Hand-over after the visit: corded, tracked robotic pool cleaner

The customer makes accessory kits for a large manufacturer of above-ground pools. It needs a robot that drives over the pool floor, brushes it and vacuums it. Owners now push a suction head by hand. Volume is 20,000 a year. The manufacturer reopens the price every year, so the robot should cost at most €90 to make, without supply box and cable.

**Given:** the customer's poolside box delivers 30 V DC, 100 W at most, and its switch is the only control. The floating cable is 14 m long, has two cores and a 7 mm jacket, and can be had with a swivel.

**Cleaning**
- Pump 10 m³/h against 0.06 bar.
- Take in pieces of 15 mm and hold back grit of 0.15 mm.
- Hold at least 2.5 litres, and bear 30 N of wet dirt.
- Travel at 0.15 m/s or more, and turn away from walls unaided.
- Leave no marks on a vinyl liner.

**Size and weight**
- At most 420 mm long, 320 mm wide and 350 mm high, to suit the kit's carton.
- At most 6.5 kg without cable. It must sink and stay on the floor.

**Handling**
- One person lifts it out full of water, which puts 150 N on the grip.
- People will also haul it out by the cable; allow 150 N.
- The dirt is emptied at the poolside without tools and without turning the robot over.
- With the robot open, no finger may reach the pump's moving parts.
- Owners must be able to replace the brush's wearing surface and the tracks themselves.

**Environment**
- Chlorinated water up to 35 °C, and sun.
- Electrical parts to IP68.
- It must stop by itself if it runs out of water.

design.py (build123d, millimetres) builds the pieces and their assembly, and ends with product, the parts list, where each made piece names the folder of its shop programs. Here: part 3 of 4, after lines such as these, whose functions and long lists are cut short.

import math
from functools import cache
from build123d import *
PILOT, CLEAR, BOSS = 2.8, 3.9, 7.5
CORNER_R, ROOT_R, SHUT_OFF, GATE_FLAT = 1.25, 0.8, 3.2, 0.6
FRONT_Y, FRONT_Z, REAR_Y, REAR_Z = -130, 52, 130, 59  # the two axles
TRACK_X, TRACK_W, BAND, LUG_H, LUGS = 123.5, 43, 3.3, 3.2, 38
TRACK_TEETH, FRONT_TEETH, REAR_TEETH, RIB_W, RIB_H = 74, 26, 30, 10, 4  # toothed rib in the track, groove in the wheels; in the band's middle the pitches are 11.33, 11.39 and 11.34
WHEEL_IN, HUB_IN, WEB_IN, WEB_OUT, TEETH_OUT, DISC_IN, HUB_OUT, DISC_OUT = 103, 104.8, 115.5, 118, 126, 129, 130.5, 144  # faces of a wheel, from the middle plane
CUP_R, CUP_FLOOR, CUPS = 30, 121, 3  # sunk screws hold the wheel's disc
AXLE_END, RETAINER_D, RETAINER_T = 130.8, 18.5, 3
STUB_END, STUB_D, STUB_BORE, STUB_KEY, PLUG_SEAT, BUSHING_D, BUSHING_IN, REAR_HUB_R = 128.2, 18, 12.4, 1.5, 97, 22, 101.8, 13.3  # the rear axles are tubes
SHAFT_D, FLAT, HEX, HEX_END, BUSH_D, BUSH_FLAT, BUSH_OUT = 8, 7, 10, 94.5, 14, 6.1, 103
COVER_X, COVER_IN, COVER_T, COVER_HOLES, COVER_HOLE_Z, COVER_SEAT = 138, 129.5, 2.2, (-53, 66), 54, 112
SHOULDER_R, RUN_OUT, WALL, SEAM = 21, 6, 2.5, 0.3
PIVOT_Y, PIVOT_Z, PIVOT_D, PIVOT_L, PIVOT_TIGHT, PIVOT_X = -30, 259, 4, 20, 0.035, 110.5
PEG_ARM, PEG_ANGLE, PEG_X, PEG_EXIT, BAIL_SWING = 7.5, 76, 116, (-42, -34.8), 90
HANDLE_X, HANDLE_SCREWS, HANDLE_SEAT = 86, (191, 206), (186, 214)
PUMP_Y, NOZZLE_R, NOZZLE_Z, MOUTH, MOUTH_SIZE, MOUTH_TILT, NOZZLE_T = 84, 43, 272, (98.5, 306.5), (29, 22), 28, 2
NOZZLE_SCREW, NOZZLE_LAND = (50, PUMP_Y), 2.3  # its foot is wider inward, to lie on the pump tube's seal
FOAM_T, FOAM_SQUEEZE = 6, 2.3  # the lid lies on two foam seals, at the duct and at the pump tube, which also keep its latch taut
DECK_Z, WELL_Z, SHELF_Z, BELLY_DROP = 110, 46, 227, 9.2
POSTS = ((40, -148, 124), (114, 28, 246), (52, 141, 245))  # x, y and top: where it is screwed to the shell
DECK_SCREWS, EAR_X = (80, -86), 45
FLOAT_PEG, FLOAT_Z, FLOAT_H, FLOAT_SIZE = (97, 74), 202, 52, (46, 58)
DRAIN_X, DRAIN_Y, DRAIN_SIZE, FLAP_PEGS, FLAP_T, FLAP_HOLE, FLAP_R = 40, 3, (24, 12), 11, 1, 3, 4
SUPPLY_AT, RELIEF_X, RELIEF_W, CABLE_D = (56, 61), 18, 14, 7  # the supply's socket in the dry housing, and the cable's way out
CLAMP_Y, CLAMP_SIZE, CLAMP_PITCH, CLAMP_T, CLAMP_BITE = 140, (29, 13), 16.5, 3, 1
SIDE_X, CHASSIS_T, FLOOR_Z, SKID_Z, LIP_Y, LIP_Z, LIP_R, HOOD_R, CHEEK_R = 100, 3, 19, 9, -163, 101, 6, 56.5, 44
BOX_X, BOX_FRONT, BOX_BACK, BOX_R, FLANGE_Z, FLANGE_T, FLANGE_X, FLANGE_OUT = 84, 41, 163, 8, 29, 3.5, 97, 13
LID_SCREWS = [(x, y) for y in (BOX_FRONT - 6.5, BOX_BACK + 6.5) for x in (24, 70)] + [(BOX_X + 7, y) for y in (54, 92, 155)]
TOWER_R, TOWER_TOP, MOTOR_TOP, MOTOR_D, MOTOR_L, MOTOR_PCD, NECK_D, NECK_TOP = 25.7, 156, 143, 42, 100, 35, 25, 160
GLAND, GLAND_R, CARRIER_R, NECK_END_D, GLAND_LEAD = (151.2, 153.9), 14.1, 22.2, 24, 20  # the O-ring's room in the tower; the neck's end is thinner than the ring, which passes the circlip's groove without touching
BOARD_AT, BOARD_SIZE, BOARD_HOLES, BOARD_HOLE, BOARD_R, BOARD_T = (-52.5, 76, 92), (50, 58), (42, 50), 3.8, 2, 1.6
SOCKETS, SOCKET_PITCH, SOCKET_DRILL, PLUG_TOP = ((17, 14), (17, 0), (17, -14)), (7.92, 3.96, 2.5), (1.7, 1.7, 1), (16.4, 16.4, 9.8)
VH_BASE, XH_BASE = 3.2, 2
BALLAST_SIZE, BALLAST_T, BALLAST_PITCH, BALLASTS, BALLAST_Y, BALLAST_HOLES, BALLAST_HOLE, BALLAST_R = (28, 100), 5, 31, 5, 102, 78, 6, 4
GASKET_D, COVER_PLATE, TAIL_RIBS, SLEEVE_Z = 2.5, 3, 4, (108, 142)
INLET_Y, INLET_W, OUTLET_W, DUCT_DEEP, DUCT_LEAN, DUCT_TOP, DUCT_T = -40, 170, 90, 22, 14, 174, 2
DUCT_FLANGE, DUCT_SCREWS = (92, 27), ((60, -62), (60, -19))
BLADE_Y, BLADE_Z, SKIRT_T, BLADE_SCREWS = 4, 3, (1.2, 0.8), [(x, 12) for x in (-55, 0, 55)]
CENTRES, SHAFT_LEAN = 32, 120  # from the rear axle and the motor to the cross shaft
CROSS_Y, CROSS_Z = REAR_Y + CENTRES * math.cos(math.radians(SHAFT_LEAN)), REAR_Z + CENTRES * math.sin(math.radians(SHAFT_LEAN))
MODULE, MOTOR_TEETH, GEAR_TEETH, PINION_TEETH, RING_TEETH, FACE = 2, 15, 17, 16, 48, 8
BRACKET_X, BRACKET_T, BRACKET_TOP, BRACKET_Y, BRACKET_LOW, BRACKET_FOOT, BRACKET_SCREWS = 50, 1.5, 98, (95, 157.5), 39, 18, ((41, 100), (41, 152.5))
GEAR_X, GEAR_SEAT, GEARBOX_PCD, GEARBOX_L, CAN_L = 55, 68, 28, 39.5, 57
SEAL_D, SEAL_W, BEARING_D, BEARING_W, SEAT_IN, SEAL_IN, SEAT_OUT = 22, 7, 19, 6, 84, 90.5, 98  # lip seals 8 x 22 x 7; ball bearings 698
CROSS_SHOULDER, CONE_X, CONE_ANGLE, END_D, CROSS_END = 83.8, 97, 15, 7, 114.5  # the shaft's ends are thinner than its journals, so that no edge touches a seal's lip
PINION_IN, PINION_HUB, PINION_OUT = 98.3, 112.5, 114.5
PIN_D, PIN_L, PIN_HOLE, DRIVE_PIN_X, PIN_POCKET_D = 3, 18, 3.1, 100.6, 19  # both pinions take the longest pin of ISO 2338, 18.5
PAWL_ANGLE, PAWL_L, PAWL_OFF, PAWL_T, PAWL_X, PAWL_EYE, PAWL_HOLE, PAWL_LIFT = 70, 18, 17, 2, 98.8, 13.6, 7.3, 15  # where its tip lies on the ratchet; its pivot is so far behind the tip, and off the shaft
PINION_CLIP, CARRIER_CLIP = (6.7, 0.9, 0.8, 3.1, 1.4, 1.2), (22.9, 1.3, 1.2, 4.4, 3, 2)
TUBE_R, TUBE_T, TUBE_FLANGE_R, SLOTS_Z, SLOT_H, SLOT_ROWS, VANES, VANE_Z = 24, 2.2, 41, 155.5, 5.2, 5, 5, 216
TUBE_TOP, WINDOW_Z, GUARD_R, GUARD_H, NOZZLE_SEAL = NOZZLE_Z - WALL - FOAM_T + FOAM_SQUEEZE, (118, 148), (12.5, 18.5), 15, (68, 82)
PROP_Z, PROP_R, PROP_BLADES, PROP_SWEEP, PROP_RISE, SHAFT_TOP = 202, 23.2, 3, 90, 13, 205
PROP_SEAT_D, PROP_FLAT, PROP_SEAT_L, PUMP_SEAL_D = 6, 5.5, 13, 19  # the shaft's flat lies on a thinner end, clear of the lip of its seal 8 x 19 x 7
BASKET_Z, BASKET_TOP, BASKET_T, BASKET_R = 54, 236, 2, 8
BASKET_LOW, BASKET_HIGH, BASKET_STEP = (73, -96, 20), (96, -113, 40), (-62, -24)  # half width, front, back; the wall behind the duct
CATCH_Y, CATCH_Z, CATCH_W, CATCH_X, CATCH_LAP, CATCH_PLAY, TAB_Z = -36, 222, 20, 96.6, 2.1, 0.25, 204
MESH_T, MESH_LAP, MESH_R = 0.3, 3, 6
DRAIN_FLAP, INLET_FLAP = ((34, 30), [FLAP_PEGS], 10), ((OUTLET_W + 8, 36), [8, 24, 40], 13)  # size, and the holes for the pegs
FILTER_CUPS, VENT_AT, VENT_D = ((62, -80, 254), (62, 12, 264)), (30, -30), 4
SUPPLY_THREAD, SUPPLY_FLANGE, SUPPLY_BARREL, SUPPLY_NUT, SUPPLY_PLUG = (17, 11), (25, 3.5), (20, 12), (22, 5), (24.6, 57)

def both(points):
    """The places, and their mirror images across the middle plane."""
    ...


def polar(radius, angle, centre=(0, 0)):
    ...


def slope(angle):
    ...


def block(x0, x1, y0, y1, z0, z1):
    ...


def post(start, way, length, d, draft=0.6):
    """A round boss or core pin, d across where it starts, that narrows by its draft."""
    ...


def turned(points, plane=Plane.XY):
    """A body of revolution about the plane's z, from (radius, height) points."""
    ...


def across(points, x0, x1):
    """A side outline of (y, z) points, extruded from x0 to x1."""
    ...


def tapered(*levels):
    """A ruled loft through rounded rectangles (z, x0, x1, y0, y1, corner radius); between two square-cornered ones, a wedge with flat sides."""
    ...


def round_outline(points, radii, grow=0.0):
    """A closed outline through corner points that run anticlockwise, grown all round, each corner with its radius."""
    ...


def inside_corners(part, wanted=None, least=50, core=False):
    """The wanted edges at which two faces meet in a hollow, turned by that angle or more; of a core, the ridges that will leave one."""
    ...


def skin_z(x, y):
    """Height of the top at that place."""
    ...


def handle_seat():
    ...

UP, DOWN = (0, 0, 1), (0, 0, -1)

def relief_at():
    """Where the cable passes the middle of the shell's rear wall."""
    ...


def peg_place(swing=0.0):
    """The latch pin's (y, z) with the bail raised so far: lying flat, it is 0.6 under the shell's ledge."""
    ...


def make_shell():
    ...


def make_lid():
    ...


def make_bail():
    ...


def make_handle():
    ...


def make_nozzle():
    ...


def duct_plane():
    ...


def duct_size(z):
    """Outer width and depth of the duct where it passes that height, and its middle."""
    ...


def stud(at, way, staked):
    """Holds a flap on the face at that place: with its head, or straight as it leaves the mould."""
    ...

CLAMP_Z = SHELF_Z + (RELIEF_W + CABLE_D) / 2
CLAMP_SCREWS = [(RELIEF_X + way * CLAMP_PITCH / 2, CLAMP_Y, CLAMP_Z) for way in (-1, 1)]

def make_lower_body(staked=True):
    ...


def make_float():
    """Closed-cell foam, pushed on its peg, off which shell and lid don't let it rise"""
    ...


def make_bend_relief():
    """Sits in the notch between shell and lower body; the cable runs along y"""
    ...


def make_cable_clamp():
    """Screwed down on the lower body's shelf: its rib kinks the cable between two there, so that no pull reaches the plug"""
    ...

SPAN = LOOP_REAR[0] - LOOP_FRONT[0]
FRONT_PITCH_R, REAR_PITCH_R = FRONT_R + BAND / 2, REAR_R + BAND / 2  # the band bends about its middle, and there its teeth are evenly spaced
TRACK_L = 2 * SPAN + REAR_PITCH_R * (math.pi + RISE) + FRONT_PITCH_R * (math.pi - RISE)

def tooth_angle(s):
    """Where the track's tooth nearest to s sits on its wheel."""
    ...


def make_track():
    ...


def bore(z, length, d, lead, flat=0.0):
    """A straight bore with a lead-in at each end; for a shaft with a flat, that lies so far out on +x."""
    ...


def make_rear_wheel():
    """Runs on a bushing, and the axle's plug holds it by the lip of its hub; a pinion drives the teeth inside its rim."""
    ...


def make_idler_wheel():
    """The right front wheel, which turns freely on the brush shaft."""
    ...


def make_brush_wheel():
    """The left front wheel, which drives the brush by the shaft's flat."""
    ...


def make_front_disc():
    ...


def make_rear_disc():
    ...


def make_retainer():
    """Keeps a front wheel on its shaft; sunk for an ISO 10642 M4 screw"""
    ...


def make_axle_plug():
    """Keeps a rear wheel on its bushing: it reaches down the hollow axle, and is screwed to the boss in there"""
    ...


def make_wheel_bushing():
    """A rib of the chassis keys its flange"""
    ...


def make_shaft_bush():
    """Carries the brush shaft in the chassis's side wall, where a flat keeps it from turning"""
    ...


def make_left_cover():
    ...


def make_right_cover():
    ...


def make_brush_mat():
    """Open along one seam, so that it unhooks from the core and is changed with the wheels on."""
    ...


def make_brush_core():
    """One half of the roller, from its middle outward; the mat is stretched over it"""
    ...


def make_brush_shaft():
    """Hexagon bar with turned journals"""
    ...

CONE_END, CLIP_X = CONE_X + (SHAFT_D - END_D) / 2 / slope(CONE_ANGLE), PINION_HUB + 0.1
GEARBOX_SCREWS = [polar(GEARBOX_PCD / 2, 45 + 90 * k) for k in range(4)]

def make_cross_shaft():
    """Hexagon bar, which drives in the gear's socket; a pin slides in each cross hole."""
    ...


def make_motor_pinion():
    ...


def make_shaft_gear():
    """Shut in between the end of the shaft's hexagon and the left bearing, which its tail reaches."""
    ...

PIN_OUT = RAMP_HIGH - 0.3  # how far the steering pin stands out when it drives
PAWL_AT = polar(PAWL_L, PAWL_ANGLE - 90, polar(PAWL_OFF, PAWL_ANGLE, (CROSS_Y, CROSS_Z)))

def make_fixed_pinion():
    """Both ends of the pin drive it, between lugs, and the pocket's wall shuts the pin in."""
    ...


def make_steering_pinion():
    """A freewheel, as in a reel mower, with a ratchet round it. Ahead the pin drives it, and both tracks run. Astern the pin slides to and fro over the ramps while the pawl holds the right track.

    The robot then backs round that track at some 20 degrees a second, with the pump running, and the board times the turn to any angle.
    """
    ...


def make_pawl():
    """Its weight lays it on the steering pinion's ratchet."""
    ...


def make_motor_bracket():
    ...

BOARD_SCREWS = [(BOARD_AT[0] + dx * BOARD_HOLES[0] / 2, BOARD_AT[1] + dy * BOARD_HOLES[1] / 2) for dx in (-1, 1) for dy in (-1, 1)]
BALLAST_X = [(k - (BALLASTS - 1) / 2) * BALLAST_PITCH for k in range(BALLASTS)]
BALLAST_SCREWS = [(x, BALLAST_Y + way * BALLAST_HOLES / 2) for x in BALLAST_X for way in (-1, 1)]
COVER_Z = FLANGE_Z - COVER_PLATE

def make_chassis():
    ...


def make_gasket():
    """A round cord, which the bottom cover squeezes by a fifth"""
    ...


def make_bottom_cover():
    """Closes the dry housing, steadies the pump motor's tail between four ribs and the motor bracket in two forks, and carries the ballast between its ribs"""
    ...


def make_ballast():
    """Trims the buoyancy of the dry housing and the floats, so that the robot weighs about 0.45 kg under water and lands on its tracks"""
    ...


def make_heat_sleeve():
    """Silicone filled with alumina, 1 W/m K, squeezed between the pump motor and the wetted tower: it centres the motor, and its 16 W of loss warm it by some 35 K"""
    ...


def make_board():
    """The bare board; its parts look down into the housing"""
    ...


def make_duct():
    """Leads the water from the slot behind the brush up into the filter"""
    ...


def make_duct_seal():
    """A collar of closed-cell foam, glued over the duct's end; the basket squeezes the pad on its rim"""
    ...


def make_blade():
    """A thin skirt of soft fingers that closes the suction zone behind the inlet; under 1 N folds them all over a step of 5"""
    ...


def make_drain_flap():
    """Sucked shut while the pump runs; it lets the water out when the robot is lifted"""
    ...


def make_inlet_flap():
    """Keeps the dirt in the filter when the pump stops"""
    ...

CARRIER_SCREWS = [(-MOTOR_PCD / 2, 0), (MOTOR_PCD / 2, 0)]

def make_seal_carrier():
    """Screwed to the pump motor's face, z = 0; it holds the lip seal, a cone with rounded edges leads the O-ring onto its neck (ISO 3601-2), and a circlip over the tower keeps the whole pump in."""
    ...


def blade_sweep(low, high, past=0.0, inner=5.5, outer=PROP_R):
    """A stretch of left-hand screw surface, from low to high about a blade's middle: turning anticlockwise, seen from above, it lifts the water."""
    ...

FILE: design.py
def make_propeller():
    half = lambda r: 1.7 - 0.8 * r / PROP_R
    seat = SHAFT_TOP - PROP_Z
    with BuildPart() as propeller:
        add(turned([(0, -9), (6.5, -9), (6.65, 0), (6.5, 10), (4, 10), (3.9, seat + 2.5), (1.7, seat + 2.5), (1.7, seat), (0, seat)]))
        add([Rot(0, 0, 360 * k / PROP_BLADES) * blade_sweep(lambda r: -half(r), half) for k in range(PROP_BLADES)])
        add(bore(-9, 9 + seat, PROP_SEAT_D + 0.05, (4.5, 0), PROP_FLAT - PROP_SEAT_D / 2), mode=Mode.SUBTRACT)
    return propeller.part


TUBE_FOOT = DECK_Z + WALL


def tube_bore():
    return [(TOWER_R + 0.65, TUBE_FOOT), (TOWER_R + 0.15, MOTOR_TOP + 8), (TUBE_R + 0.7, TOWER_TOP + 1), (TUBE_R, VANE_Z), (TUBE_R + 0.65, TUBE_TOP)]


def tube_slots():
    """Windows that let the water cool the tower, and the pump's inlet above them."""
    rows = [WINDOW_Z] + [(z, z + SLOT_H) for z in (SLOTS_Z + k * (SLOT_H + 2) for k in range(SLOT_ROWS))]
    return [block(x0, x1, -40, 40, *row) for row in rows for x0, x1 in ((-20, -1.5), (1.5, 20))]


def make_pump_tube():
    """Stands over the tower: slots below the propeller, guide vanes above it. Two rings between the vanes leave gaps under 5, so that not even a small child's finger passes there or through the slots when the lid is off."""
    inside, top = tube_bore(), TUBE_TOP - 3
    stator = [(0, VANE_Z), (0, VANE_Z + 2), (4.6, VANE_Z + 2), (5.2, top), (TUBE_R + 0.6, top)]  # solid, until the passages are cut
    vane = tapered((VANE_Z, 5.5, TUBE_R + 1.2, -1.1, 1.1, 0), (top, 5.5, TUBE_R + 1.2, -0.55, 0.55, 0))
    with BuildPart() as passages:
        add(turned([(7.3, VANE_Z), (TUBE_R - 0.25, VANE_Z), (TUBE_R + 0.35, top), (6.7, top)], Plane.XY.rotated((0, 0, 90))))
        add([Rot(0, 0, 90 + 360 * k / VANES) * vane for k in range(VANES)], mode=Mode.SUBTRACT)
        fillet([e for e in passages.edges() if e.bounding_box().size.Z > 1], 1)
    with BuildPart() as tube:
        add(turned([*inside[:-1], *stator, inside[-1], (TUBE_FLANGE_R, TUBE_TOP), (TUBE_FLANGE_R, TUBE_TOP - 1.8), (TUBE_R + TUBE_T + 0.5, TUBE_TOP - 2.6), *((r + TUBE_T, z) for r, z in inside[-2::-1])]))
        with BuildSketch(Plane.XY.offset(TUBE_FOOT)):
            SlotCenterToCenter(2 * EAR_X, 12)
            Circle(TOWER_R + 1.5, mode=Mode.SUBTRACT)
            with Locations((-EAR_X, 0), (EAR_X, 0)):
                Circle(CLEAR / 2, mode=Mode.SUBTRACT)
        extrude(amount=WALL)
        fillet(inside_corners(tube.part, lambda e: e.center().Z > VANE_Z + 1 and abs(e.center().Z - top) > 0.01), CORNER_R)
        add(passages.part, mode=Mode.SUBTRACT)
        add([turned([(r - 0.8, VANE_Z), (r + 0.8, VANE_Z), (r + 0.6, VANE_Z + GUARD_H), (r - 0.6, VANE_Z + GUARD_H)]) for r in GUARD_R])
        add(tube_slots(), mode=Mode.SUBTRACT)
    return tube.part


def make_nozzle_seal():
    """Self-adhesive closed-cell foam on the pump tube's flange, which the nozzle's foot squeezes."""
    return ring(*NOZZLE_SEAL, FOAM_T)


def basket_size(z):
    """Half width, front and back of the basket at that height, and the wall behind the duct."""
    share = (z - BASKET_Z) / (BASKET_TOP - BASKET_Z)
    step = BASKET_STEP[1] + (BASKET_STEP[0] - BASKET_STEP[1]) * (z - BASKET_Z) / (DUCT_TOP - BASKET_Z)
    return *(a + (b - a) * share for a, b in zip(BASKET_LOW, BASKET_HIGH)), step


def basket_body(depth):
    """A tapered box, stepped over the duct."""
    levels = [(z, depth - w, w - depth, front + depth, back - depth, BASKET_R - depth) for z in (BASKET_Z + depth, BASKET_TOP + depth) for w, front, back, _ in [basket_size(z)]]
    step = [(-130, 40), (basket_size(40)[3] + depth, 40), (basket_size(DUCT_TOP + depth)[3] + depth, DUCT_TOP + depth), (-130, DUCT_TOP + depth)]
    with BuildPart() as body:
        add(tapered(*levels))
        add(across(step, -110, 110), mode=Mode.SUBTRACT)
    return body.part


def basket_wall(name):
    """The outer face of a wall as a plane whose x lies level and whose z looks outward, and the outline of its mesh as (across, height) points."""
    bottom, top = BASKET_Z + 7, CATCH_Z - 5
    spot = {"left": lambda u, z: (basket_size(z)[0], u, z), "right": lambda u, z: (-basket_size(z)[0], -u, z), "rear": lambda u, z: (-u, basket_size(z)[2], z), "front": lambda u, z: (u, basket_size(z)[3], z)}[name]
    origin = Vector(*spot(0, bottom))
    along, up = Vector(*spot(1, bottom)) - origin, Vector(*spot(0, top)) - origin
    plane = Plane(origin, x_dir=along, z_dir=along.cross(up))
    if name in ("left", "right"):
        knee, way = DUCT_TOP + 6, 1 if name == "left" else -1
        edge = lambda z, k, margin: (way * (basket_size(z)[k] + margin), z)
        outline = [edge(bottom, 3, 4), edge(bottom, 2, -BASKET_R), edge(top, 2, -BASKET_R), edge(top, 1, BASKET_R), edge(knee, 1, BASKET_R), edge(knee, 3, 4)][::way]
    else:
        top = top if name == "rear" else DUCT_TOP - 6
        outline = [(way * (basket_size(z)[0] - BASKET_R), z) for way, z in ((-1, bottom), (1, bottom), (1, top), (-1, top))]
    return plane, [tuple(plane.to_local_coords(Vector(*spot(*p))))[:2] for p in outline]


def mesh_outline(name, grow=0.0):
    points = basket_wall(name)[1]
    return Face(round_outline(points, [MESH_R] * len(points), grow))


PULLS = {"left": (1, 0, 0), "right": (-1, 0, 0), "rear": (0, 1, 0), "front": (0, -1, 0)}


def basket_windows(name):
    """The openings behind one mesh, parted by bars."""
    plane = basket_wall(name)[0]
    with BuildSketch() as openings:
        add(mesh_outline(name, -MESH_LAP))
        if name != "front":
            with Locations((0, 55), (0, 112)):
                Rectangle(300, 4, mode=Mode.SUBTRACT)
        if name in ("rear", "front"):
            with GridLocations(38, 0, 3 if name == "front" else 1, 1):
                Rectangle(4, 400, mode=Mode.SUBTRACT)
        else:  # a post under the catch
            with Locations((CATCH_Y * PULLS[name][0], 112)):
                Rectangle(8, 100, align=(Align.CENTER, Align.MIN), mode=Mode.SUBTRACT)
    way = Vector(PULLS[name])
    return [Solid.extrude(Pos(way * -3) * (plane * face), way * 4) for face in openings.sketch.faces() if face.area > 100]


def inlet_flap_at():
    return 0, duct_size(DUCT_TOP)[2] - 4, DUCT_TOP + BASKET_T


def make_basket(staked=True):
    w, deep, y = duct_size(DUCT_TOP)
    with BuildPart() as basket:
        add(basket_body(0))
        wall, tip = basket_size(CATCH_Z)[0], CATCH_X
        for side in (-1, 1):  # catches for the cover
            add(tapered((CATCH_Z, *sorted((side * (wall - 1), side * tip)), CATCH_Y - CATCH_W / 2, CATCH_Y + CATCH_W / 2, 0), (CATCH_Z + 1, *sorted((side * (wall - 1), side * tip)), CATCH_Y - CATCH_W / 2, CATCH_Y + CATCH_W / 2, 0),
                        (CATCH_Z + 9, *sorted((side * wall, side * (wall + 1))), CATCH_Y - CATCH_W / 2, CATCH_Y + CATCH_W / 2, 0)))
        add(basket_body(BASKET_T), mode=Mode.SUBTRACT)
        add([window for name in PULLS for window in basket_windows(name)], mode=Mode.SUBTRACT)
        add(tapered(*[(z, DUCT_T - w / 2, w / 2 - DUCT_T, y - deep / 2 + DUCT_T, y + deep / 2 - DUCT_T, 5) for z in (DUCT_TOP - 1, DUCT_TOP + BASKET_T + 1)]), mode=Mode.SUBTRACT)
        _, middle, z = inlet_flap_at()
        add([stud(at, UP, staked) for at in both([(x, middle - INLET_FLAP[2], z) for x in INLET_FLAP[1]])])
    return basket.part


def mesh(name):
    with BuildPart() as panel:
        extrude(mesh_outline(name), amount=MESH_T, dir=UP)
    return panel.part


def make_side_mesh():
    return mesh("left")


def make_rear_mesh():
    return mesh("rear")


def make_front_mesh():
    return mesh("front")


def cover_plan(z, grow):
    w, front, back = BASKET_HIGH
    return z, -w - grow, w + grow, front - grow, back + grow, BASKET_R + grow


def filter_cup(x, y, top, grow=0.0):
    return post((x, y, top - 2 + grow), DOWN, top - 2 + grow - BASKET_TOP - grow / 2, 7.8 + 2 * grow, -1)


def catch_arm():
    """The side outline (x, z) of an arm: its barb under the catch, a ramp, and a tab for the finger."""
    x, barb, top = CATCH_X + 0.2, CATCH_X - CATCH_LAP, CATCH_Z - CATCH_PLAY
    return [(x, BASKET_TOP + 1), (x + 0.15, top), (barb, top), (barb, top - 0.8), (x + 0.6, top - 6), (x + 4.6, TAB_Z), (x + 6.2, TAB_Z), (x + 1.95, top - 4), (x + 1.7, BASKET_TOP + 1)]


def catch_wedge():
    """Arm and window are wider toward the plate, by the lean of the steel that shuts beside them."""
    half = lambda z: CATCH_W / 2 + (z - CATCH_Z) * slope(SHUT_OFF)
    return across([(CATCH_Y + way * half(z), z) for way, z in ((-1, TAB_Z - 1), (1, TAB_Z - 1), (1, BASKET_TOP + 4), (-1, BASKET_TOP + 4))], -120, 120)


def over_barb(z):
    """The point (x, z) of the window's inner side, which leans in from the barb's tip."""
    return CATCH_X - CATCH_LAP - (z - CATCH_Z + CATCH_PLAY) * slope(SHUT_OFF - 0.2), z


def at_catch(side, outline):
    """A side outline (x, z), drawn across the width of that side's arm."""
    return Solid.extrude(Face(Wire.make_polygon([(side * x, CATCH_Y - CATCH_W, z) for x, z in outline])), (0, 2 * CATCH_W, 0)) & catch_wedge()


def make_filter_cover():
    """Hangs under the lid. A groove takes the basket's rim, two arms snap under its catches, and two chimneys let its air out through the lid."""
    barb, x, front, back = CATCH_X - CATCH_LAP, CATCH_X + 0.2, CATCH_Y - CATCH_W / 2, CATCH_Y + CATCH_W / 2
    vent = skin_z(*VENT_AT) - 0.5 - BASKET_TOP  # the chimneys end in the lid's holes, where the pump draws pool water in and no grit out
    with BuildPart() as cover:
        add(tapered(cover_plan(BASKET_TOP - 5, 2.55), cover_plan(BASKET_TOP, 2.7), cover_plan(BASKET_TOP + 2, 2.6)))
        add(tapered(cover_plan(BASKET_TOP - 5, 0.8), cover_plan(BASKET_TOP, 0.3)), mode=Mode.SUBTRACT)
        add(tapered(cover_plan(BASKET_TOP - 6, -BASKET_T - 1.4), cover_plan(BASKET_TOP, -BASKET_T - 0.3)) - tapered(cover_plan(BASKET_TOP - 6, -BASKET_T - 2.5), cover_plan(BASKET_TOP, -BASKET_T - 2.6)))
        for side in (-1, 1):
            add(block(*sorted((side * barb, side * (x + 4))), front - 2.3, back + 2.3, BASKET_TOP - 6, BASKET_TOP), mode=Mode.SUBTRACT)
            add(at_catch(side, catch_arm()))
            add(at_catch(side, [over_barb(BASKET_TOP - 1), (x, BASKET_TOP - 1), (x, BASKET_TOP + 3), over_barb(BASKET_TOP + 3)]), mode=Mode.SUBTRACT)  # the window that forms the barb
        add([filter_cup(*p, 2) for p in both(FILTER_CUPS)] + [post((*p, BASKET_TOP), UP, vent, VENT_D + 4.6, 1) for p in both([VENT_AT])])
        add([filter_cup(*p) for p in both(FILTER_CUPS)] + [post(p, DOWN, 3, CLEAR, 0) for p in both(FILTER_CUPS)], mode=Mode.SUBTRACT)
        add([post((*p, BASKET_TOP + vent), DOWN, vent, VENT_D, -0.7) for p in both([VENT_AT])], mode=Mode.SUBTRACT)
    return cover.part


# ---------------------------------------------------------------- bought parts

def pan_screw(d, length, head, high, point=0.0):
    with BuildPart() as screw:
        add(turned([(0, -length), (0.35 if point else d / 2 - 0.4, -length), (d / 2, (point or 0.4) - length), (d / 2, 0), (head / 2, 0), (head / 2, 0.55 * high), (0.33 * head, high), (0, high)]))
        add([Rot(0, 0, turn) * tapered((0.3 * high, -0.15 * d, 0.15 * d, -0.4, 0.4, 0), (high, -0.5 * d, 0.5 * d, -0.4, 0.4, 0)) for turn in (0, 90)], mode=Mode.SUBTRACT)
    return screw.part


def tapping_screw(d, length):
    return pan_screw(d, length, round(1.9 * d, 1), round(0.83 * d, 1), 0.8 * d)


def sunk_screw(d, length):
    """ISO 10642, with the top of its head on z = 0."""
    with BuildPart() as screw:
        add(turned([(0, -length), (d / 2 - 0.4, -length), (d / 2, 0.4 - length), (d / 2, -0.62 * d), (1.12 * d, 0), (0, 0)]))
        with BuildSketch():
            RegularPolygon(0.3125 * d, 6, major_radius=False)
        extrude(amount=-0.44 * d, mode=Mode.SUBTRACT)
    return screw.part


def ring(bore, outside, width):
    with BuildPart() as part:
        add(turned([(bore / 2, 0), (outside / 2, 0), (outside / 2, width), (bore / 2, width)]))
    return part.part


def dowel(d, length):
    with BuildPart() as pin:
        add(turned([(0, 0), (d / 2 - 0.15, 0), (d / 2, 0.5), (d / 2, length - 0.5), (d / 2 - 0.15, length), (0, length)]))
    return pin.part


def o_ring(inside, cord):
    with BuildPart() as seal:
        Torus((inside + cord) / 2, cord / 2)
    return seal.part


def make_push_on_ring():
    with BuildPart() as washer:
        add(turned([(7.65, 0), (7.65, 0.25), (5.6, 0.25), (SHAFT_D / 2 + 0.1, 1.3), (SHAFT_D / 2 - 0.03, 1.08), (5.5, 0)]))
    return washer.part


def circlip(groove, slot, thick, lug, back, hole):
    """DIN 471, sprung into its groove; the gap is on -y."""
    inner, wide = groove / 2, 2 * hole
    gap = min(wide, 0.18 * groove)
    eye = (gap + wide) / 2
    with BuildPart() as clip:
        with BuildSketch():
            with Locations((0, 0.2 * back)):
                Circle(inner + 0.8 * back)
            with Locations((0, -0.6 * inner)):
                Rectangle(gap + 2 * wide, inner + lug, align=(Align.CENTER, Align.MAX))
            Circle(inner + lug, mode=Mode.INTERSECT)
            Circle(inner, mode=Mode.SUBTRACT)
            Rectangle(gap, inner + 2 * lug, align=(Align.CENTER, Align.MAX), mode=Mode.SUBTRACT)
            with Locations(*both([(eye, -math.sqrt((inner + lug - hole) ** 2 - eye**2))])):
                Circle(hole / 2, mode=Mode.SUBTRACT)
        extrude(amount=thick)
    return clip.part


def lip_seal(d):
    """Twin-lip seal; the side with the spring, +z, faces the water."""
    r, h, w = SHAFT_D / 2, (d - SHAFT_D) / 2, SEAL_W
    outer = [(0.93, 0), (1, 0.1), (1, 0.9), (0.93, 1), (0.76, 1), (0.72, 0.95), (0.72, 0.28)]
    lips = [(0.3, 0.28), (0.25, 0.42), (0.3, 0.56), (0.3, 0.76), (0.36, 0.8), (0.36, 0.88), (0.3, 0.95), (0.23, 0.95), (0, 0.72), (0.2, 0.25), (0, 0.1), (0, 0.04), (0.22, 0)]
    with BuildPart() as seal:
        add(turned([(r + a * h, b * w) for a, b in outer] + [(r + a * w, b * w) for a, b in lips]))
    return seal.part


def make_pump_motor():
    """Its face on z = 0."""
    r = MOTOR_D / 2
    with BuildPart() as motor:
        add(turned([(0, -MOTOR_L - 2), (7, -MOTOR_L - 2), (7, -MOTOR_L), (r - 1, -MOTOR_L), (r, 1 - MOTOR_L), (r, 14 - MOTOR_L), (r - 0.4, 14 - MOTOR_L), (r - 0.4, 14.6 - MOTOR_L), (r, 14.6 - MOTOR_L), (r, -0.5), (r - 0.5, 0), (10, 0), (10, 2.5),
                    (SHAFT_D / 2 + 0.1, 2.5), (SHAFT_D / 2 + 0.1, -12), (0, -12)]))
        add([block(-r - 4, 1 - r, y - 1.4, y + 1.4, 6 - MOTOR_L, 6.6 - MOTOR_L) for y in (-4, 4)])  # terminals
        add([post((*p, 0), DOWN, 7, 3, 0) for p in CARRIER_SCREWS], mode=Mode.SUBTRACT)
    return motor.part


def make_pump_shaft():
    top, r = SHAFT_TOP - MOTOR_TOP, PROP_SEAT_D / 2
    step = top - PROP_SEAT_L
    with BuildPart() as shaft:
        add(turned([(0, -12), (SHAFT_D / 2, -12), (SHAFT_D / 2, step - (SHAFT_D / 2 - r) / slope(CONE_ANGLE)), (r, step), (r, top - 0.4), (r - 0.4, top), (1.5, top), (1.5, top - 8), (0, top - 8)]))
        add(block(PROP_FLAT - r, 9, -9, 9, step + 0.5, top), mode=Mode.SUBTRACT)
    return shaft.part


def make_gearbox():
    """Its face on z = 0."""
    with BuildPart() as box:
        add(turned([(0, -GEARBOX_L), (17.6, -GEARBOX_L), (18, 0.4 - GEARBOX_L), (18, -0.4), (17.6, 0), (11, 0), (11, 2.5), (SHAFT_D / 2 + 0.1, 2.5), (SHAFT_D / 2 + 0.1, -7), (0, -7)]))
        add([post((*p, 0), DOWN, 7, 3, 0) for p in GEARBOX_SCREWS], mode=Mode.SUBTRACT)
    return box.part


def make_traction_motor():
    end = -GEARBOX_L - CAN_L
    with BuildPart() as motor:
        add(turned([(0, end - 2), (5.7, end - 2), (5.7, end), (16.9, end), (17.9, end + 1), (17.9, -GEARBOX_L), (0, -GEARBOX_L)]))
        add([block(-1.6, 1.6, y - 0.25, y + 0.25, end - 6, end + 1) for y in (-11.8, 11.8)])  # terminals
    return motor.part


def make_gearbox_shaft():
    with BuildPart() as shaft:
        add(turned([(0, -7), (SHAFT_D / 2, -7), (SHAFT_D / 2, 19.6), (SHAFT_D / 2 - 0.4, 20), (0, 20)]))
        add(block(FLAT - SHAFT_D / 2, 9, -9, 9, 5, 20), mode=Mode.SUBTRACT)
    return shaft.part


def make_supply_socket():
    """Its flange, with the gasket under it, stands on z = 0; the solder cups look down."""
    (thread, deep), (flange, seat), (barrel, high) = SUPPLY_THREAD, SUPPLY_FLANGE, SUPPLY_BARREL
    with BuildPart() as socket:
        add(turned([(0, -deep), (thread / 2 - 0.6, -deep), (thread / 2, 0.6 - deep), (thread / 2, 0), (flange / 2, 0), (flange / 2, seat), (barrel / 2, seat), (barrel / 2, seat + high), (7, seat + high), (7, seat), (0, seat)]))
        add([post((0, y, -deep), DOWN, 4, 2.6, 0) for y in (-3, 3)])
    return socket.part


def make_supply_nut():
    across_flats, thick = SUPPLY_NUT
    with BuildPart() as nut:
        with BuildSketch():
            RegularPolygon(across_flats / 2, 6, major_radius=False)
            Circle(SUPPLY_THREAD[0] / 2, mode=Mode.SUBTRACT)
        extrude(amount=thick)
    return nut.part


def make_supply_plug():
    """As it stands on the socket: coupling ring, body and cable nut."""
    seat, (barrel, high), (r, top) = SUPPLY_FLANGE[1], SUPPLY_BARREL, (SUPPLY_PLUG[0] / 2, SUPPLY_FLANGE[1] + SUPPLY_PLUG[1])
    with BuildPart() as plug:
        add(turned([(0, seat + 0.5), (6.9, seat + 0.5), (6.9, seat + high), (barrel / 2, seat + high), (barrel / 2, seat + 2), (r, seat + 2), (r, seat + 20), (9, seat + 22), (9, top - 16), (10, top - 16), (10, top - 4), (7, top),
                    (CABLE_D / 2, top), (CABLE_D / 2, top - 20), (0, top - 20)]))
    return plug.part


def socket_pins(pitch, half, low, high):
    return [block(-half, half, y - half, y + half, low, high) for y in (-pitch / 2, pitch / 2)]


def vh_socket(pitch):
    """JST VH with two pins; the ramp on one side keys and locks its plug."""
    half = pitch / 2 + 1.95
    with BuildPart() as socket:
        add([block(-4.8, 2, -half, half, 0, VH_BASE), block(2, 3.7, 0.93 - half, half - 0.93, 0, 9.4), *socket_pins(pitch, 0.57, -3.7, 10.9)])
    return socket.part


def vh_plug(pitch):
    """JST VHR, on its socket."""
    half = pitch / 2 + 1.95
    with BuildPart() as plug:
        add([block(-4.8, 2, -half, half, VH_BASE, PLUG_TOP[0]), block(2, 4.9, -2.5, 2.5, 11, 12.2), block(3.7, 4.9, -2.5, 2.5, 5, 15)])
        add(socket_pins(pitch, 0.55, 0, 10.9), mode=Mode.SUBTRACT)
    return plug.part


def make_small_socket():
    """JST B2B-XH-A; the slot in its shroud keys the plug."""
    with BuildPart() as socket:
        add(block(-3.4, 2.35, -3.7, 3.7, 0, 7))
        add([block(-2.6, 1.6, -2.95, 2.95, XH_BASE, 7), block(1.6, 2.35, -1.5, 1.5, XH_BASE + 1, 7)], mode=Mode.SUBTRACT)
        add(socket_pins(SOCKET_PITCH[2], 0.32, -3.4, 6.4))
    return socket.part


def make_small_plug():
    """JST XHP-2, on its socket."""
    with BuildPart() as plug:
        add([block(-2.55, 1.55, -2.85, 2.85, XH_BASE, PLUG_TOP[2]), block(1.55, 2.3, -1.4, 1.4, XH_BASE + 1.5, PLUG_TOP[2]), block(-2.55, 1.55, -3.65, 3.65, PLUG_TOP[2] - 0.9, PLUG_TOP[2])])
        add(socket_pins(SOCKET_PITCH[2], 0.3, 0, 6.4), mode=Mode.SUBTRACT)
    return plug.part


# ---------------------------------------------------------------- places

SIDES = (-1, 1)  # right, left
FRONT, REAR, CROSS = (FRONT_Y, FRONT_Z), (REAR_Y, REAR_Z), (CROSS_Y, CROSS_Z)
REAR_TURN = tooth_angle(SPAN + REAR_PITCH_R * math.pi / 2)  # each wheel takes the track's teeth in its gaps
FRONT_TURN = tooth_angle(TRACK_L - FRONT_PITCH_R * math.pi / 2) + 360 / FRONT_TEETH
CROSS_TURN = 80 + (SHAFT_LEAN + (REAR_TURN - SHAFT_LEAN) * RING_TEETH / PINION_TEETH - 80) % (360 / PINION_TEETH)  # in mesh, with its pins about upright
MOTOR_TURN = SHAFT_LEAN + (180 - (CROSS_TURN - SHAFT_LEAN - 180) * GEAR_TEETH) / MOTOR_TEETH


def on_axle(side, centre, turn=0.0, x=0.0):
    """For a round piece whose z looks outward on that side, turned about the axle."""
    return Location(Plane((side * x, *centre), x_dir=(0, *polar(1, turn)), z_dir=(side, 0, 0)))


def screwed(at, way):
    return Location(Plane(at, z_dir=-Vector(way)))


def on_board(x=0.0, y=0.0, z=0.0):
    return Location(Plane(BOARD_AT, x_dir=(1, 0, 0), z_dir=DOWN)) * Pos(x, y, z)


def named(name, *numbers):
    return [f"{name}-{n}" for n in numbers]


def every(name, count):
    return named(name, *range(1, count + 1))


def plug_end(socket, pole):
    """Where a wire leaves a plug, downward."""
    x, y = SOCKETS[socket]
    return [BOARD_AT[0] + x, BOARD_AT[1] - y - pole * SOCKET_PITCH[socket] / 2, BOARD_AT[2] - BOARD_T - PLUG_TOP[socket]]


def wire(d, finish, *points):
    return {"d": d, "finish": finish, "through": [["frame", list(at), list(way)] for at, way in points]}


def from_sides(name, travel, first=1):
    """One copy from the right, the next from the left."""
    return [{"put": [f"{name}-{first + k}"], "from": [side, 0, 0], "travel": travel} for k, side in enumerate(SIDES)]


def put(copies, way, travel):
    return {"put": [copies] if isinstance(copies, str) else copies, "from": list(way), "travel": travel}


def wheel_steps(group, wheel, disc, side, first):
    """A wheel and its disc are screwed together aside, and go on their axle as one."""
    steps = [{"put": [wheel]}, put(disc, (side, 0, 0), 25), put(named("Disc screw", *range(first, first + CUPS)), (-side, 0, 0), 40)]
    return [{"group": group, "steps": steps}, put("@" + group, (side, 0, 0), 45)]


def moulded(folder, material, finish):
    return {"folder": folder, "material": material, "finish": finish}


def stainless(name):
    return {"bought": name, "material": "stainless steel 316", "finish": "stainless steel"}


def tapped(d, pitch, start, end):
    return {"male": False, "d": d, "pitch": pitch, "from": list(start), "to": list(end)}


if __name__ == "__main__":
    short_screw, screw, long_screw, thick_screw = (tapping_screw(*size) for size in ((3.5, 9.5), (3.5, 13), (3.5, 16), (4.2, 16)))
    m3x6, m3x8, m4x12 = pan_screw(3, 6, 5.6, 2.4), pan_screw(3, 8, 5.6, 2.4), sunk_screw(4, 12)
    track, rear_wheel, front_disc, rear_disc, retainer = make_track(), make_rear_wheel(), make_front_disc(), make_rear_disc(), make_retainer()
    bushing, axle_plug, bush, brush_core, foam, ballast = make_wheel_bushing(), make_axle_plug(), make_shaft_bush(), make_brush_core(), make_float(), make_ballast()
    drain_flap, side_mesh, shaft_seal = make_drain_flap(), make_side_mesh(), lip_seal(SEAL_D)
    sockets = [on_board(*at, BOARD_T) for at in SOCKETS]
    inner_ring, outer_ring = ring(SHAFT_D, 11.5, BEARING_W), ring(12.1, BEARING_D, BEARING_W)
    drive_pin, bail_pin, pinion_clip = dowel(PIN_D, PIN_L), dowel(PIVOT_D, PIVOT_L), circlip(*PINION_CLIP)
    pump, traction = Pos(0, PUMP_Y, MOTOR_TOP), on_axle(1, REAR, 0, BRACKET_X)
    supply, pawl = Pos(*SUPPLY_AT, DECK_Z), on_axle(-1, PAWL_AT, PAWL_ANGLE + 90, PAWL_X)
    wheels = [on_axle(side, centre, turn) for centre, turn in ((FRONT, FRONT_TURN), (REAR, REAR_TURN)) for side in SIDES]
    cups = [polar(CUP_R, 360 * k / CUPS) for k in range(CUPS)]

    assembly = Compound(children=[
        Location() * make_chassis(),  # Chassis-1
        Location() * make_lower_body(),  # Lower body-1
        Location() * make_shell(),  # Shell-1
        Location() * make_handle(),  # Front handle-1
        Location() * make_lid(),  # Lid-1
        Location() * make_bail(),  # Bail-1
        Location() * make_nozzle(),  # Nozzle-1
        *[on_axle(side, (PIVOT_Y, PIVOT_Z), 0, PIVOT_X - PIVOT_L) * bail_pin for side in SIDES],  # Pivot pin
        *[on_axle(side, peg_place(), 0, PEG_X - PIVOT_L) * bail_pin for side in SIDES],  # Latch pin
        *[Pos(*at, FLOAT_Z) * foam for at in both([FLOAT_PEG])],  # Float
        Pos(*relief_at()) * make_bend_relief(),  # Bend relief-1
        Pos(RELIEF_X, CLAMP_Y, CLAMP_Z) * make_cable_clamp(),  # Cable clamp-1
        *[Pos(0, 0, CLAMP_T) * Pos(*at) * screw for at in CLAMP_SCREWS],  # Clamp screw
        *[Pos(x, y - 4, WELL_Z - FLAP_T) * drain_flap for x, y in both([(DRAIN_X, DRAIN_Y)])],  # Drain flap
        *[Pos(side * TRACK_X, 0, 0) * track for side in SIDES],  # Track
        wheels[0] * make_idler_wheel(),  # Idler wheel-1
        wheels[1] * make_brush_wheel(),  # Brush wheel-1
        *[place * rear_wheel for place in wheels[2:]],  # Rear wheel
        *[place * front_disc for place in wheels[:2]],  # Front disc
        *[place * rear_disc for place in wheels[2:]],  # Rear disc
        *[place * screwed((*at, CUP_FLOOR), UP) * long_screw for place in wheels for at in cups],  # Disc screw
        *[on_axle(side, REAR) * bushing for side in SIDES],  # Wheel bushing
        *[on_axle(side, FRONT) * bush for side in SIDES],  # Shaft bush
        *[on_axle(side, FRONT, 0, AXLE_END) * retainer for side in SIDES],  # Retainer
        *[on_axle(side, REAR) * axle_plug for side in SIDES],  # Axle plug
        *[on_axle(side, FRONT, 0, AXLE_END + RETAINER_T) * m4x12 for side in SIDES],  # Front axle screw

        *[on_axle(side, REAR, 0, PLUG_SEAT + WALL) * screw for side in SIDES],  # Rear axle screw
        Location() * make_right_cover(),  # Right cover-1
        Location() * make_left_cover(),  # Left cover-1
        *[on_axle(side, (y, COVER_HOLE_Z), 0, COVER_SEAT + WALL) * screw for side in SIDES for y in COVER_HOLES],  # Side cover screw
        wheels[1] * make_brush_shaft(),  # Brush shaft-1
        *[place * brush_core for place in wheels[:2]],  # Brush core
        wheels[1] * make_brush_mat(),  # Brush mat-1
        traction * make_gearbox(),  # Gearbox-1
        traction * make_traction_motor(),  # Traction motor-1
        on_axle(1, REAR, MOTOR_TURN, BRACKET_X) * make_gearbox_shaft(),  # Gearbox shaft-1
        on_axle(1, REAR, MOTOR_TURN) * make_motor_pinion(),  # Motor pinion-1
        on_axle(1, REAR, 0, GEAR_X + FACE + 4) * make_push_on_ring(),  # Push-on ring-1
        Location() * make_motor_bracket(),  # Motor bracket-1
        *[traction * Pos(*at, BRACKET_T) * m3x6 for at in GEARBOX_SCREWS],  # Gearbox screw
        *[screwed((*at, BRACKET_TOP - BRACKET_T), UP) * short_screw for at in BRACKET_SCREWS],  # Bracket screw
        on_axle(1, CROSS, CROSS_TURN) * make_cross_shaft(),  # Cross shaft-1
        on_axle(1, CROSS, CROSS_TURN) * make_shaft_gear(),  # Shaft gear-1
        *[on_axle(side, CROSS, CROSS_TURN, DRIVE_PIN_X) * Rot(0, 90, 0) * Pos(0, 0, out - PIN_L) * drive_pin for side, out in zip(SIDES, (PIN_OUT, PIN_L / 2))],  # Drive pin
        on_axle(-1, CROSS, CROSS_TURN) * make_steering_pinion(),  # Steering pinion-1
        on_axle(1, CROSS, CROSS_TURN) * make_fixed_pinion(),  # Fixed pinion-1
        *[on_axle(side, CROSS, 0, CLIP_X + 0.05) * pinion_clip for side in SIDES],  # Pinion circlip
        pawl * make_pawl(),  # Pawl-1
        pawl * Pos(0, 0, PAWL_T + 0.3) * ring(4.3, 12, 1),  # Pawl washer-1
        pawl * Pos(0, 0, PAWL_T + 1.3) * screw,  # Pawl screw-1
        *[on_axle(side, CROSS, 0, SEAT_IN) * inner_ring for side in SIDES],  # Bearing inner ring
        *[on_axle(side, CROSS, 0, SEAT_IN) * outer_ring for side in SIDES],  # Bearing outer ring
        *[on_axle(side, CROSS, 0, SEAL_IN) * shaft_seal for side in SIDES],  # Shaft seal
        pump * make_pump_motor(),  # Pump motor-1
        pump * make_pump_shaft(),  # Pump shaft-1
        pump * make_seal_carrier(),  # Seal carrier-1
        *[pump * Pos(*at, 3) * m3x8 for at in CARRIER_SCREWS],  # Carrier screw
        Pos(0, PUMP_Y, NECK_TOP - SEAL_W - 0.3) * lip_seal(PUMP_SEAL_D),  # Pump seal-1
        Pos(0, PUMP_Y, sum(GLAND) / 2) * o_ring(NECK_D, 2),  # O-ring-1
        Pos(0, PUMP_Y, 0) * make_heat_sleeve(),  # Heat sleeve-1
        Pos(0, PUMP_Y, TOWER_TOP + 0.15) * circlip(*CARRIER_CLIP),  # Carrier circlip-1
        Pos(0, PUMP_Y, PROP_Z) * make_propeller(),  # Propeller-1
        Pos(0, PUMP_Y, SHAFT_TOP + 2.5) * m3x8,  # Propeller screw-1
        Pos(0, PUMP_Y, 0) * make_pump_tube(),  # Pump tube-1
        Pos(0, PUMP_Y, TUBE_TOP) * make_nozzle_seal(),  # Nozzle seal-1
        *[Pos(*at, TUBE_FOOT + WALL) * screw for at in both([(EAR_X, PUMP_Y)])],  # Tube screw
        supply * make_supply_socket(),  # Supply socket-1
        supply * Pos(0, 0, -CHASSIS_T - SUPPLY_NUT[1]) * make_supply_nut(),  # Supply nut-1
        supply * make_supply_plug(),  # Supply plug-1
        on_board() * make_board(),  # Board-1
        sockets[0] * vh_socket(SOCKET_PITCH[0]),  # Wide socket-1
        sockets[0] * vh_plug(SOCKET_PITCH[0]),  # Wide plug-1
        sockets[1] * vh_socket(SOCKET_PITCH[1]),  # Socket-1
        sockets[1] * vh_plug(SOCKET_PITCH[1]),  # Plug-1
        sockets[2] * make_small_socket(),  # Small socket-1
        sockets[2] * make_small_plug(),  # Small plug-1
        *[screwed((*at, BOARD_AT[2] - BOARD_T), UP) * screw for at in BOARD_SCREWS],  # Board screw
        Pos(0, 0, FLANGE_Z - 0.4 * GASKET_D) * make_gasket(),  # Gasket-1
        Location() * make_bottom_cover(),  # Bottom cover-1
        *[screwed((*at, COVER_Z), UP) * screw for at in both(LID_SCREWS)],  # Bottom cover screw
        *[Pos(x, BALLAST_Y, COVER_Z - BALLAST_T) * ballast for x in BALLAST_X],  # Ballast
        *[screwed((*at, COVER_Z - BALLAST_T), UP) * thick_screw for at in BALLAST_SCREWS],  # Ballast screw
        Location(duct_plane()) * make_duct(),  # Inlet duct-1
        Location(duct_plane()) * make_duct_seal(),  # Duct seal-1
        *[screwed((*at, FLOOR_Z - WALL), UP) * screw for at in both(DUCT_SCREWS)],  # Duct screw
        Location() * make_blade(),  # Blade-1
        *[screwed((*at, FLOOR_Z - 2), UP) * screw for at in BLADE_SCREWS],  # Blade screw
        Location() * make_basket(),  # Filter basket-1
        Location(basket_wall("right")[0]) * Pos(0, 0, MESH_T) * Rot(0, 180, 0) * side_mesh,  # Side mesh-1
        Location(basket_wall("left")[0]) * side_mesh,  # Side mesh-2
        Location(basket_wall("rear")[0]) * make_rear_mesh(),  # Rear mesh-1
        Location(basket_wall("front")[0]) * make_front_mesh(),  # Front mesh-1
        Pos(*inlet_flap_at()) * make_inlet_flap(),  # Inlet flap-1
        Location() * make_filter_cover(),  # Filter cover-1
        *[screwed((x, y, top - 2), UP) * screw for x, y, top in both(FILTER_CUPS)],  # Filter cover screw
        *[screwed((*at, NOZZLE_Z - WALL), UP) * short_screw for at in both([NOZZLE_SCREW])],  # Nozzle screw
        *[screwed((x, handle_seat() + WALL, HANDLE_SCREWS[0]), (0, -1, 0)) * screw for x in (-HANDLE_X, HANDLE_X)],  # Lower handle screw
        *[screwed((x, handle_seat() + WALL, HANDLE_SCREWS[1]), (0, -1, 0)) * short_screw for x in (-HANDLE_X, HANDLE_X)],  # Upper handle screw
        *[screwed((x, y, top - WALL), UP) * long_screw for x, y, top in both(POSTS)],  # Shell screw
        *[Pos(*at, DECK_Z + WALL) * long_screw for at in both([DECK_SCREWS])],  # Deck screw
    ])

    X, RIGHT, AHEAD, ASTERN = (1, 0, 0), (-1, 0, 0), (0, -1, 0), (0, 1, 0)
    GEAR_MOTOR, PUMP_MOTOR = "planetary gear motor 36 mm, 24 V, 110 rpm, 1.5 N m", "brushed dc motor 42 x 100, 30 V, 2.2 A, 3000 rpm, 0.16 N m, with thermal cut-out at 90 C"
    PANEL_SOCKET, LIP_SEAL = "sealed panel socket SP17, 2 poles, 10 A, IP68, with gasket and nut", {"material": "rubber NBR", "finish": "black rubber"}
    BLUE, WHITE, ORANGE, GREY, BLACK = "#2f7fc8 plastic", "#ececea plastic", "#ee9a22 plastic", "#a2a3a6 plastic", "#1b1b1d plastic"
    board_sockets, board_plugs = ["Wide socket-1", "Socket-1", "Small socket-1"], ["Wide plug-1", "Plug-1", "Small plug-1"]
    pin_way, relief = (0, *polar(1, CROSS_TURN)), relief_at()
    motor_end, terminal_z = BRACKET_X - GEARBOX_L - CAN_L - 6, MOTOR_TOP - MOTOR_L + 6.3
    plug_top, cups_z = DECK_Z + SUPPLY_FLANGE[1] + SUPPLY_PLUG[1], DECK_Z - SUPPLY_THREAD[1] - 4

    product = {
        "name": "Tracked robotic pool cleaner",
        "yearly": 20000,
        "pieces": {
            "Chassis": moulded("chassis", "PP-GF30", BLACK),
            "Lower body": {**moulded("lower_body", "ABS", WHITE), "set": True},
            "Shell": moulded("shell", "ASA", BLUE),
            "Front handle": moulded("handle", "PC-ABS", ORANGE),
            "Lid": moulded("lid", "ASA", WHITE),
            "Bail": moulded("bail", "PC-ABS", ORANGE),
            "Nozzle": moulded("nozzle", "ABS", WHITE),
            "Float": moulded("float", "foam", "white foam"),
            "Bend relief": moulded("bend_relief", "TPE", "black rubber"),
            "Cable clamp": moulded("cable_clamp", "PP-GF30", BLACK),
            "Track": moulded("track", "TPU", "black rubber"),
            "Idler wheel": moulded("idler_wheel", "acetal (POM)", BLACK),
            "Brush wheel": moulded("brush_wheel", "acetal (POM)", BLACK),
            "Rear wheel": moulded("rear_wheel", "acetal (POM)", BLACK),
            "Front disc": moulded("front_disc", "PP", BLACK),
            "Rear disc": moulded("rear_disc", "PP", BLACK),
            "Wheel bushing": moulded("wheel_bushing", "HDPE", BLACK),
            "Shaft bush": moulded("shaft_bush", "acetal (POM)", BLACK),
            "Retainer": moulded("retainer", "PP-GF30", BLACK),
            "Axle plug": moulded("axle_plug", "PP-GF30", BLACK),
            "Right cover": moulded("right_cover", "ABS", GREY),
            "Left cover": moulded("left_cover", "ABS", GREY),
            "Brush core": moulded("brush_core", "PP", "#55575a plastic"),
            "Brush mat": moulded("brush_mat", "TPE", "#9c9fa3 plastic"),
            "Motor pinion": moulded("motor_pinion", "acetal (POM)", WHITE),
            "Shaft gear": moulded("shaft_gear", "PA6", WHITE),
            "Steering pinion": moulded("steering_pinion", "acetal (POM)", WHITE),
            "Fixed pinion": moulded("fixed_pinion", "acetal (POM)", WHITE),
            "Seal carrier": moulded("seal_carrier", "acetal (POM)", WHITE),
            "Propeller": moulded("propeller", "PP-GF30", BLACK),
            "Pump tube": moulded("pump_tube", "ABS", WHITE),
            "Gasket": moulded("gasket", "rubber EPDM", "black rubber"),
            "Bottom cover": moulded("bottom_cover", "PP-GF30", BLACK),
            "Inlet duct": moulded("duct", "ABS", BLACK),
            "Blade": moulded("blade", "TPE", "black rubber"),
            "Filter basket": {**moulded("basket", "PP", GREY), "set": True},
            "Filter cover": moulded("filter_cover", "PP", GREY),
            "Side mesh": {"folder": "side_mesh", "material": "fabric", "finish": "white fabric"},
            "Rear mesh": {"folder": "rear_mesh", "material": "fabric", "finish": "white fabric"},
            "Front mesh": {"folder": "front_mesh", "material": "fabric", "finish": "white fabric"},
            "Inlet flap": {"folder": "inlet_flap", "material": "silicone", "finish": "white rubber"},
            "Drain flap": {"folder": "drain_flap", "material": "silicone", "finish": "white rubber"},
            "Heat sleeve": moulded("heat_sleeve", "silicone", "grey rubber"),
            "Duct seal": moulded("duct_seal", "foam", "black foam"),
            "Nozzle seal": {"folder": "nozzle_seal", "material": "foam", "finish": "black foam"},
            "Pawl": {"folder": "pawl", "material": "stainless steel 316", "finish": "stainless steel"},
            "Ballast": {"folder": "ballast", "material": "stainless steel 316", "finish": "stainless steel"},
            "Motor bracket": {"folder": "motor_bracket", "material": "galvanised steel DX51D", "finish": "zinc steel"},
            "Brush shaft": {"folder": "brush_shaft", "material": "stainless steel 316", "finish": "stainless steel"},
            "Cross shaft": {"folder": "cross_shaft", "material": "stainless steel 316", "finish": "stainless steel"},
            "Board": {"folder": "board", "material": "FR4", "finish": "green plastic"},
            "Gearbox": {"bought": GEAR_MOTOR, "material": "steel", "finish": "zinc steel", "grams": 182, "threads": [tapped(3, 0.5, (*at, 0), (*at, -7)) for at in GEARBOX_SCREWS]},
            "Traction motor": {"bought": GEAR_MOTOR, "material": "steel", "finish": "zinc steel", "grams": 215},
            "Gearbox shaft": {"bought": GEAR_MOTOR, "material": "steel", "finish": "steel", "grams": 11},
            "Pump motor": {"bought": PUMP_MOTOR, "material": "steel", "finish": "zinc steel", "grams": 520, "threads": [tapped(3, 0.5, (*at, 0), (*at, -7)) for at in CARRIER_SCREWS]},
            "Pump shaft": {"bought": PUMP_MOTOR, "material": "stainless steel 316", "finish": "stainless steel", "grams": 30, "threads": [tapped(3, 0.5, (0, 0, SHAFT_TOP - MOTOR_TOP), (0, 0, SHAFT_TOP - MOTOR_TOP - 8))]},
            "Bearing inner ring": {"bought": "BEARING 698"},
            "Bearing outer ring": {"bought": "BEARING 698"},
            "Shaft seal": {"bought": "rotary shaft seal 8 x 22 x 7, type AS, nbr, stainless spring", **LIP_SEAL, "grams": 3.5},
            "Pump seal": {"bought": "rotary shaft seal 8 x 19 x 7, type AS, nbr, stainless spring", **LIP_SEAL, "grams": 2.5},
            "O-ring": {"bought": "ORING 25x2", "material": "rubber EPDM"},
            "Supply socket": {"bought": PANEL_SOCKET, "material": "PA6", "finish": BLACK, "grams": 8, "threads": [
                {"male": True, "d": d, "pitch": 1, "from": [0, 0, a], "to": [0, 0, b]} for d, a, b in ((SUPPLY_THREAD[0], 0, -SUPPLY_THREAD[1]), (SUPPLY_BARREL[0], SUPPLY_FLANGE[1], SUPPLY_FLANGE[1] + SUPPLY_BARREL[1]))]},
            "Supply nut": {"bought": PANEL_SOCKET, "material": "PA6", "finish": BLACK, "grams": 1.2, "threads": [tapped(SUPPLY_THREAD[0], 1, (0, 0, 0), (0, 0, SUPPLY_NUT[1]))]},
            "Supply plug": {"bought": "sealed cable plug SP17, 2 poles, 10 A, IP68, cable 6 to 10 mm", "material": "PA6", "finish": BLACK, "grams": 17,
                            "threads": [tapped(SUPPLY_BARREL[0], 1, (0, 0, SUPPLY_FLANGE[1] + 2), (0, 0, SUPPLY_FLANGE[1] + SUPPLY_BARREL[1]))]},
            "Socket": {"bought": "board connector JST B2P-VH, 2 poles, 10 A", "material": "PA6", "finish": WHITE, "grams": 0.6},
            "Plug": {"bought": "crimp plug JST VHR-2N, 2 poles, 10 A", "material": "PA6", "finish": WHITE, "grams": 0.9},
            "Wide socket": {"bought": "board connector JST B2P3-VH, 2 poles in 3 ways, 10 A", "material": "PA6", "finish": WHITE, "grams": 0.8},
            "Wide plug": {"bought": "crimp plug JST VHR-3N, 2 poles in 3 ways, 10 A", "material": "PA6", "finish": WHITE, "grams": 1.2},
            "Small socket": {"bought": "board connector JST B2B-XH-A, 2 poles, 3 A", "material": "PA6", "finish": WHITE, "grams": 0.25},
            "Small plug": {"bought": "crimp plug JST XHP-2, 2 poles, 3 A", "material": "PA6", "finish": WHITE, "grams": 0.25},
            "Pawl washer": stainless("large or penny washer ISO7093 M4, 12 x 1"),
            "Push-on ring": {"bought": "push-on retaining washer 8 mm, 15.3 x 1.3", "material": "spring steel", "finish": "zinc steel", "flexible": True},
            "Pinion circlip": {**stainless("shaft circlip DIN 471 7 x 0.8, groove 6.7 x 0.9"), "material": "stainless spring steel 301", "grams": 0.15, "flexible": True},
            "Carrier circlip": {**stainless("shaft circlip DIN 471 24 x 1.2, groove 22.9 x 1.3"), "material": "stainless spring steel 301", "grams": 1.7, "flexible": True},
            "Drive pin": {"bought": "ISO2338 3x18", "material": "phosphor bronze", "finish": "bronze"},  # hard drawn; it slides wet in the stainless shaft
            "Pivot pin": {**stainless("grooved pin 4 x 20, half-length centre grooves, ISO 8743"), "grams": 2},
            "Latch pin": {**stainless("grooved pin 4 x 20, half-length taper grooves, ISO 8745"), "grams": 2},
            "Gearbox screw": stainless("ISO7045 M3x6"),
            **{name: stainless("ISO7045 M3x8") for name in ("Carrier screw", "Propeller screw")},
            "Front axle screw": {**stainless("ISO10642 M4x12"), "finish": "blackened steel"},
            **{name: stainless("TAPPING 3.5x9.5") for name in ("Bracket screw", "Nozzle screw", "Upper handle screw")},
            **{name: stainless("TAPPING 3.5x13") for name in ("Side cover screw", "Tube screw", "Board screw", "Bottom cover screw", "Duct screw", "Blade screw", "Filter cover screw", "Lower handle screw",
                                                              "Rear axle screw", "Pawl screw", "Clamp screw")},
            **{name: stainless("TAPPING 3.5x16") for name in ("Disc screw", "Shell screw", "Deck screw")},
            "Ballast screw": stainless("TAPPING 4.2x16"),
        },
        "bodies": {
            "frame": ["Chassis-1"],
            "motor output": ["Gearbox shaft-1", "Motor pinion-1", "Push-on ring-1"],
            "cross shaft": ["Cross shaft-1", "Shaft gear-1", "Fixed pinion-1", "Drive pin-2", *every("Pinion circlip", 2), *every("Bearing inner ring", 2)],
            "steering pin": ["Drive pin-1"],
            "steering pinion": ["Steering pinion-1"],
            "pawl": ["Pawl-1"],
            "right front wheel": ["Idler wheel-1", "Front disc-1", *named("Disc screw", 1, 2, 3)],
            "brush": ["Brush shaft-1", "Brush mat-1", "Brush wheel-1", "Front disc-2", *every("Brush core", 2), *every("Retainer", 2), *every("Front axle screw", 2), *named("Disc screw", 4, 5, 6)],
            "right rear wheel": ["Rear wheel-1", "Rear disc-1", *named("Disc screw", 7, 8, 9)],
            "left rear wheel": ["Rear wheel-2", "Rear disc-2", *named("Disc screw", 10, 11, 12)],
            "propeller": ["Pump shaft-1", "Propeller-1", "Propeller screw-1"],
            "lid": ["Lid-1", "Nozzle-1", "Filter cover-1", "Filter basket-1", "Rear mesh-1", "Front mesh-1", "Inlet flap-1", *every("Side mesh", 2), *every("Nozzle screw", 2), *every("Filter cover screw", 4)],
            "bail": ["Bail-1", *every("Pivot pin", 2), *every("Latch pin", 2)],
        },
        "joins": [
            *([copy, "Bail-1", "press"] for copy in every("Pivot pin", 2) + every("Latch pin", 2)),
            *([copy, "Lower body-1", "press"] for copy in every("Float", 2)),
            *(["Lower body-1", copy, "stake"] for copy in every("Drain flap", 2)),
            *([copy, "Chassis-1", "press"] for copy in every("Bearing outer ring", 2) + every("Shaft seal", 2)),
            *([copy, "Cross shaft-1", "press"] for copy in every("Bearing inner ring", 2)),
            *([copy, "Brush mat-1", "press"] for copy in every("Brush core", 2)),
            *([copy, "Filter basket-1", "weld"] for copy in ["Rear mesh-1", "Front mesh-1"] + every("Side mesh", 2)),
            *([copy, shaft, "glue"] for copies, shaft in ((every("Front axle screw", 2), "Brush shaft-1"), (["Propeller screw-1"], "Pump shaft-1"),
                                                          (every("Gearbox screw", 4), "Gearbox-1"), (every("Carrier screw", 2), "Pump motor-1")) for copy in copies),  # threadlocker
            *([copy, "Board-1", "solder"] for copy in board_sockets),
            *([a, b, "press"] for a, b in zip(board_plugs, board_sockets)),  # each plug also latches on its socket
            ["Motor pinion-1", "Gearbox shaft-1", "press"], ["Push-on ring-1", "Gearbox shaft-1", "press"], ["Duct seal-1", "Inlet duct-1", "glue"], ["Nozzle seal-1", "Pump tube-1", "glue"],
            ["Heat sleeve-1", "Pump motor-1", "press"], ["Pump seal-1", "Seal carrier-1", "press"], ["Filter basket-1", "Inlet flap-1", "stake"], ["Filter basket-1", "Filter cover-1", "snap"],
        ],
        "joints": [
            {"name": "traction", "type": "hinge", "on": "frame", "moves": "motor output", "at": [BRACKET_X, *REAR], "axis": X},
            {"name": "cross shaft", "type": "hinge", "on": "frame", "moves": "cross shaft", "at": [0, *CROSS], "axis": X},
            {"name": "steering pinion", "type": "hinge", "on": "frame", "moves": "steering pinion", "at": [-PINION_IN - FACE, *CROSS], "axis": X},
            {"name": "steering pin", "type": "slide", "on": "cross shaft", "moves": "steering pin", "at": [-DRIVE_PIN_X, *CROSS], "axis": pin_way, "range": [PIN_L - 2 * PIN_OUT - 0.1, 0.1]},
            {"name": "pawl", "type": "hinge", "on": "frame", "moves": "pawl", "at": [-PAWL_X - PAWL_T / 2, *PAWL_AT], "axis": X, "range": [-PAWL_LIFT, 1]},
            {"name": "right rear wheel", "type": "hinge", "on": "frame", "moves": "right rear wheel", "at": [-WEB_IN, *REAR], "axis": X},
            {"name": "left rear wheel", "type": "hinge", "on": "frame", "moves": "left rear wheel", "at": [WEB_IN, *REAR], "axis": X},
            {"name": "right front wheel", "type": "hinge", "on": "frame", "moves": "right front wheel", "at": [-WEB_IN, *FRONT], "axis": X},
            {"name": "brush", "type": "hinge", "on": "frame", "moves": "brush", "at": [0, *FRONT], "axis": X},
            {"name": "pump", "type": "hinge", "on": "frame", "moves": "propeller", "at": [0, PUMP_Y, MOTOR_TOP], "axis": UP},
            {"name": "lid", "type": "slide", "on": "frame", "moves": "lid", "at": [0, PIVOT_Y, PIVOT_Z], "axis": UP, "range": [0, 240], "comes_out": True, "after": {"bail": BAIL_SWING}, "holds_by": "hand"},
            {"name": "bail", "type": "hinge", "on": "lid", "moves": "bail", "at": [0, PIVOT_Y, PIVOT_Z], "axis": X, "range": [0, BAIL_SWING], "holds_by": "hand"},  # let go, it falls back
        ],
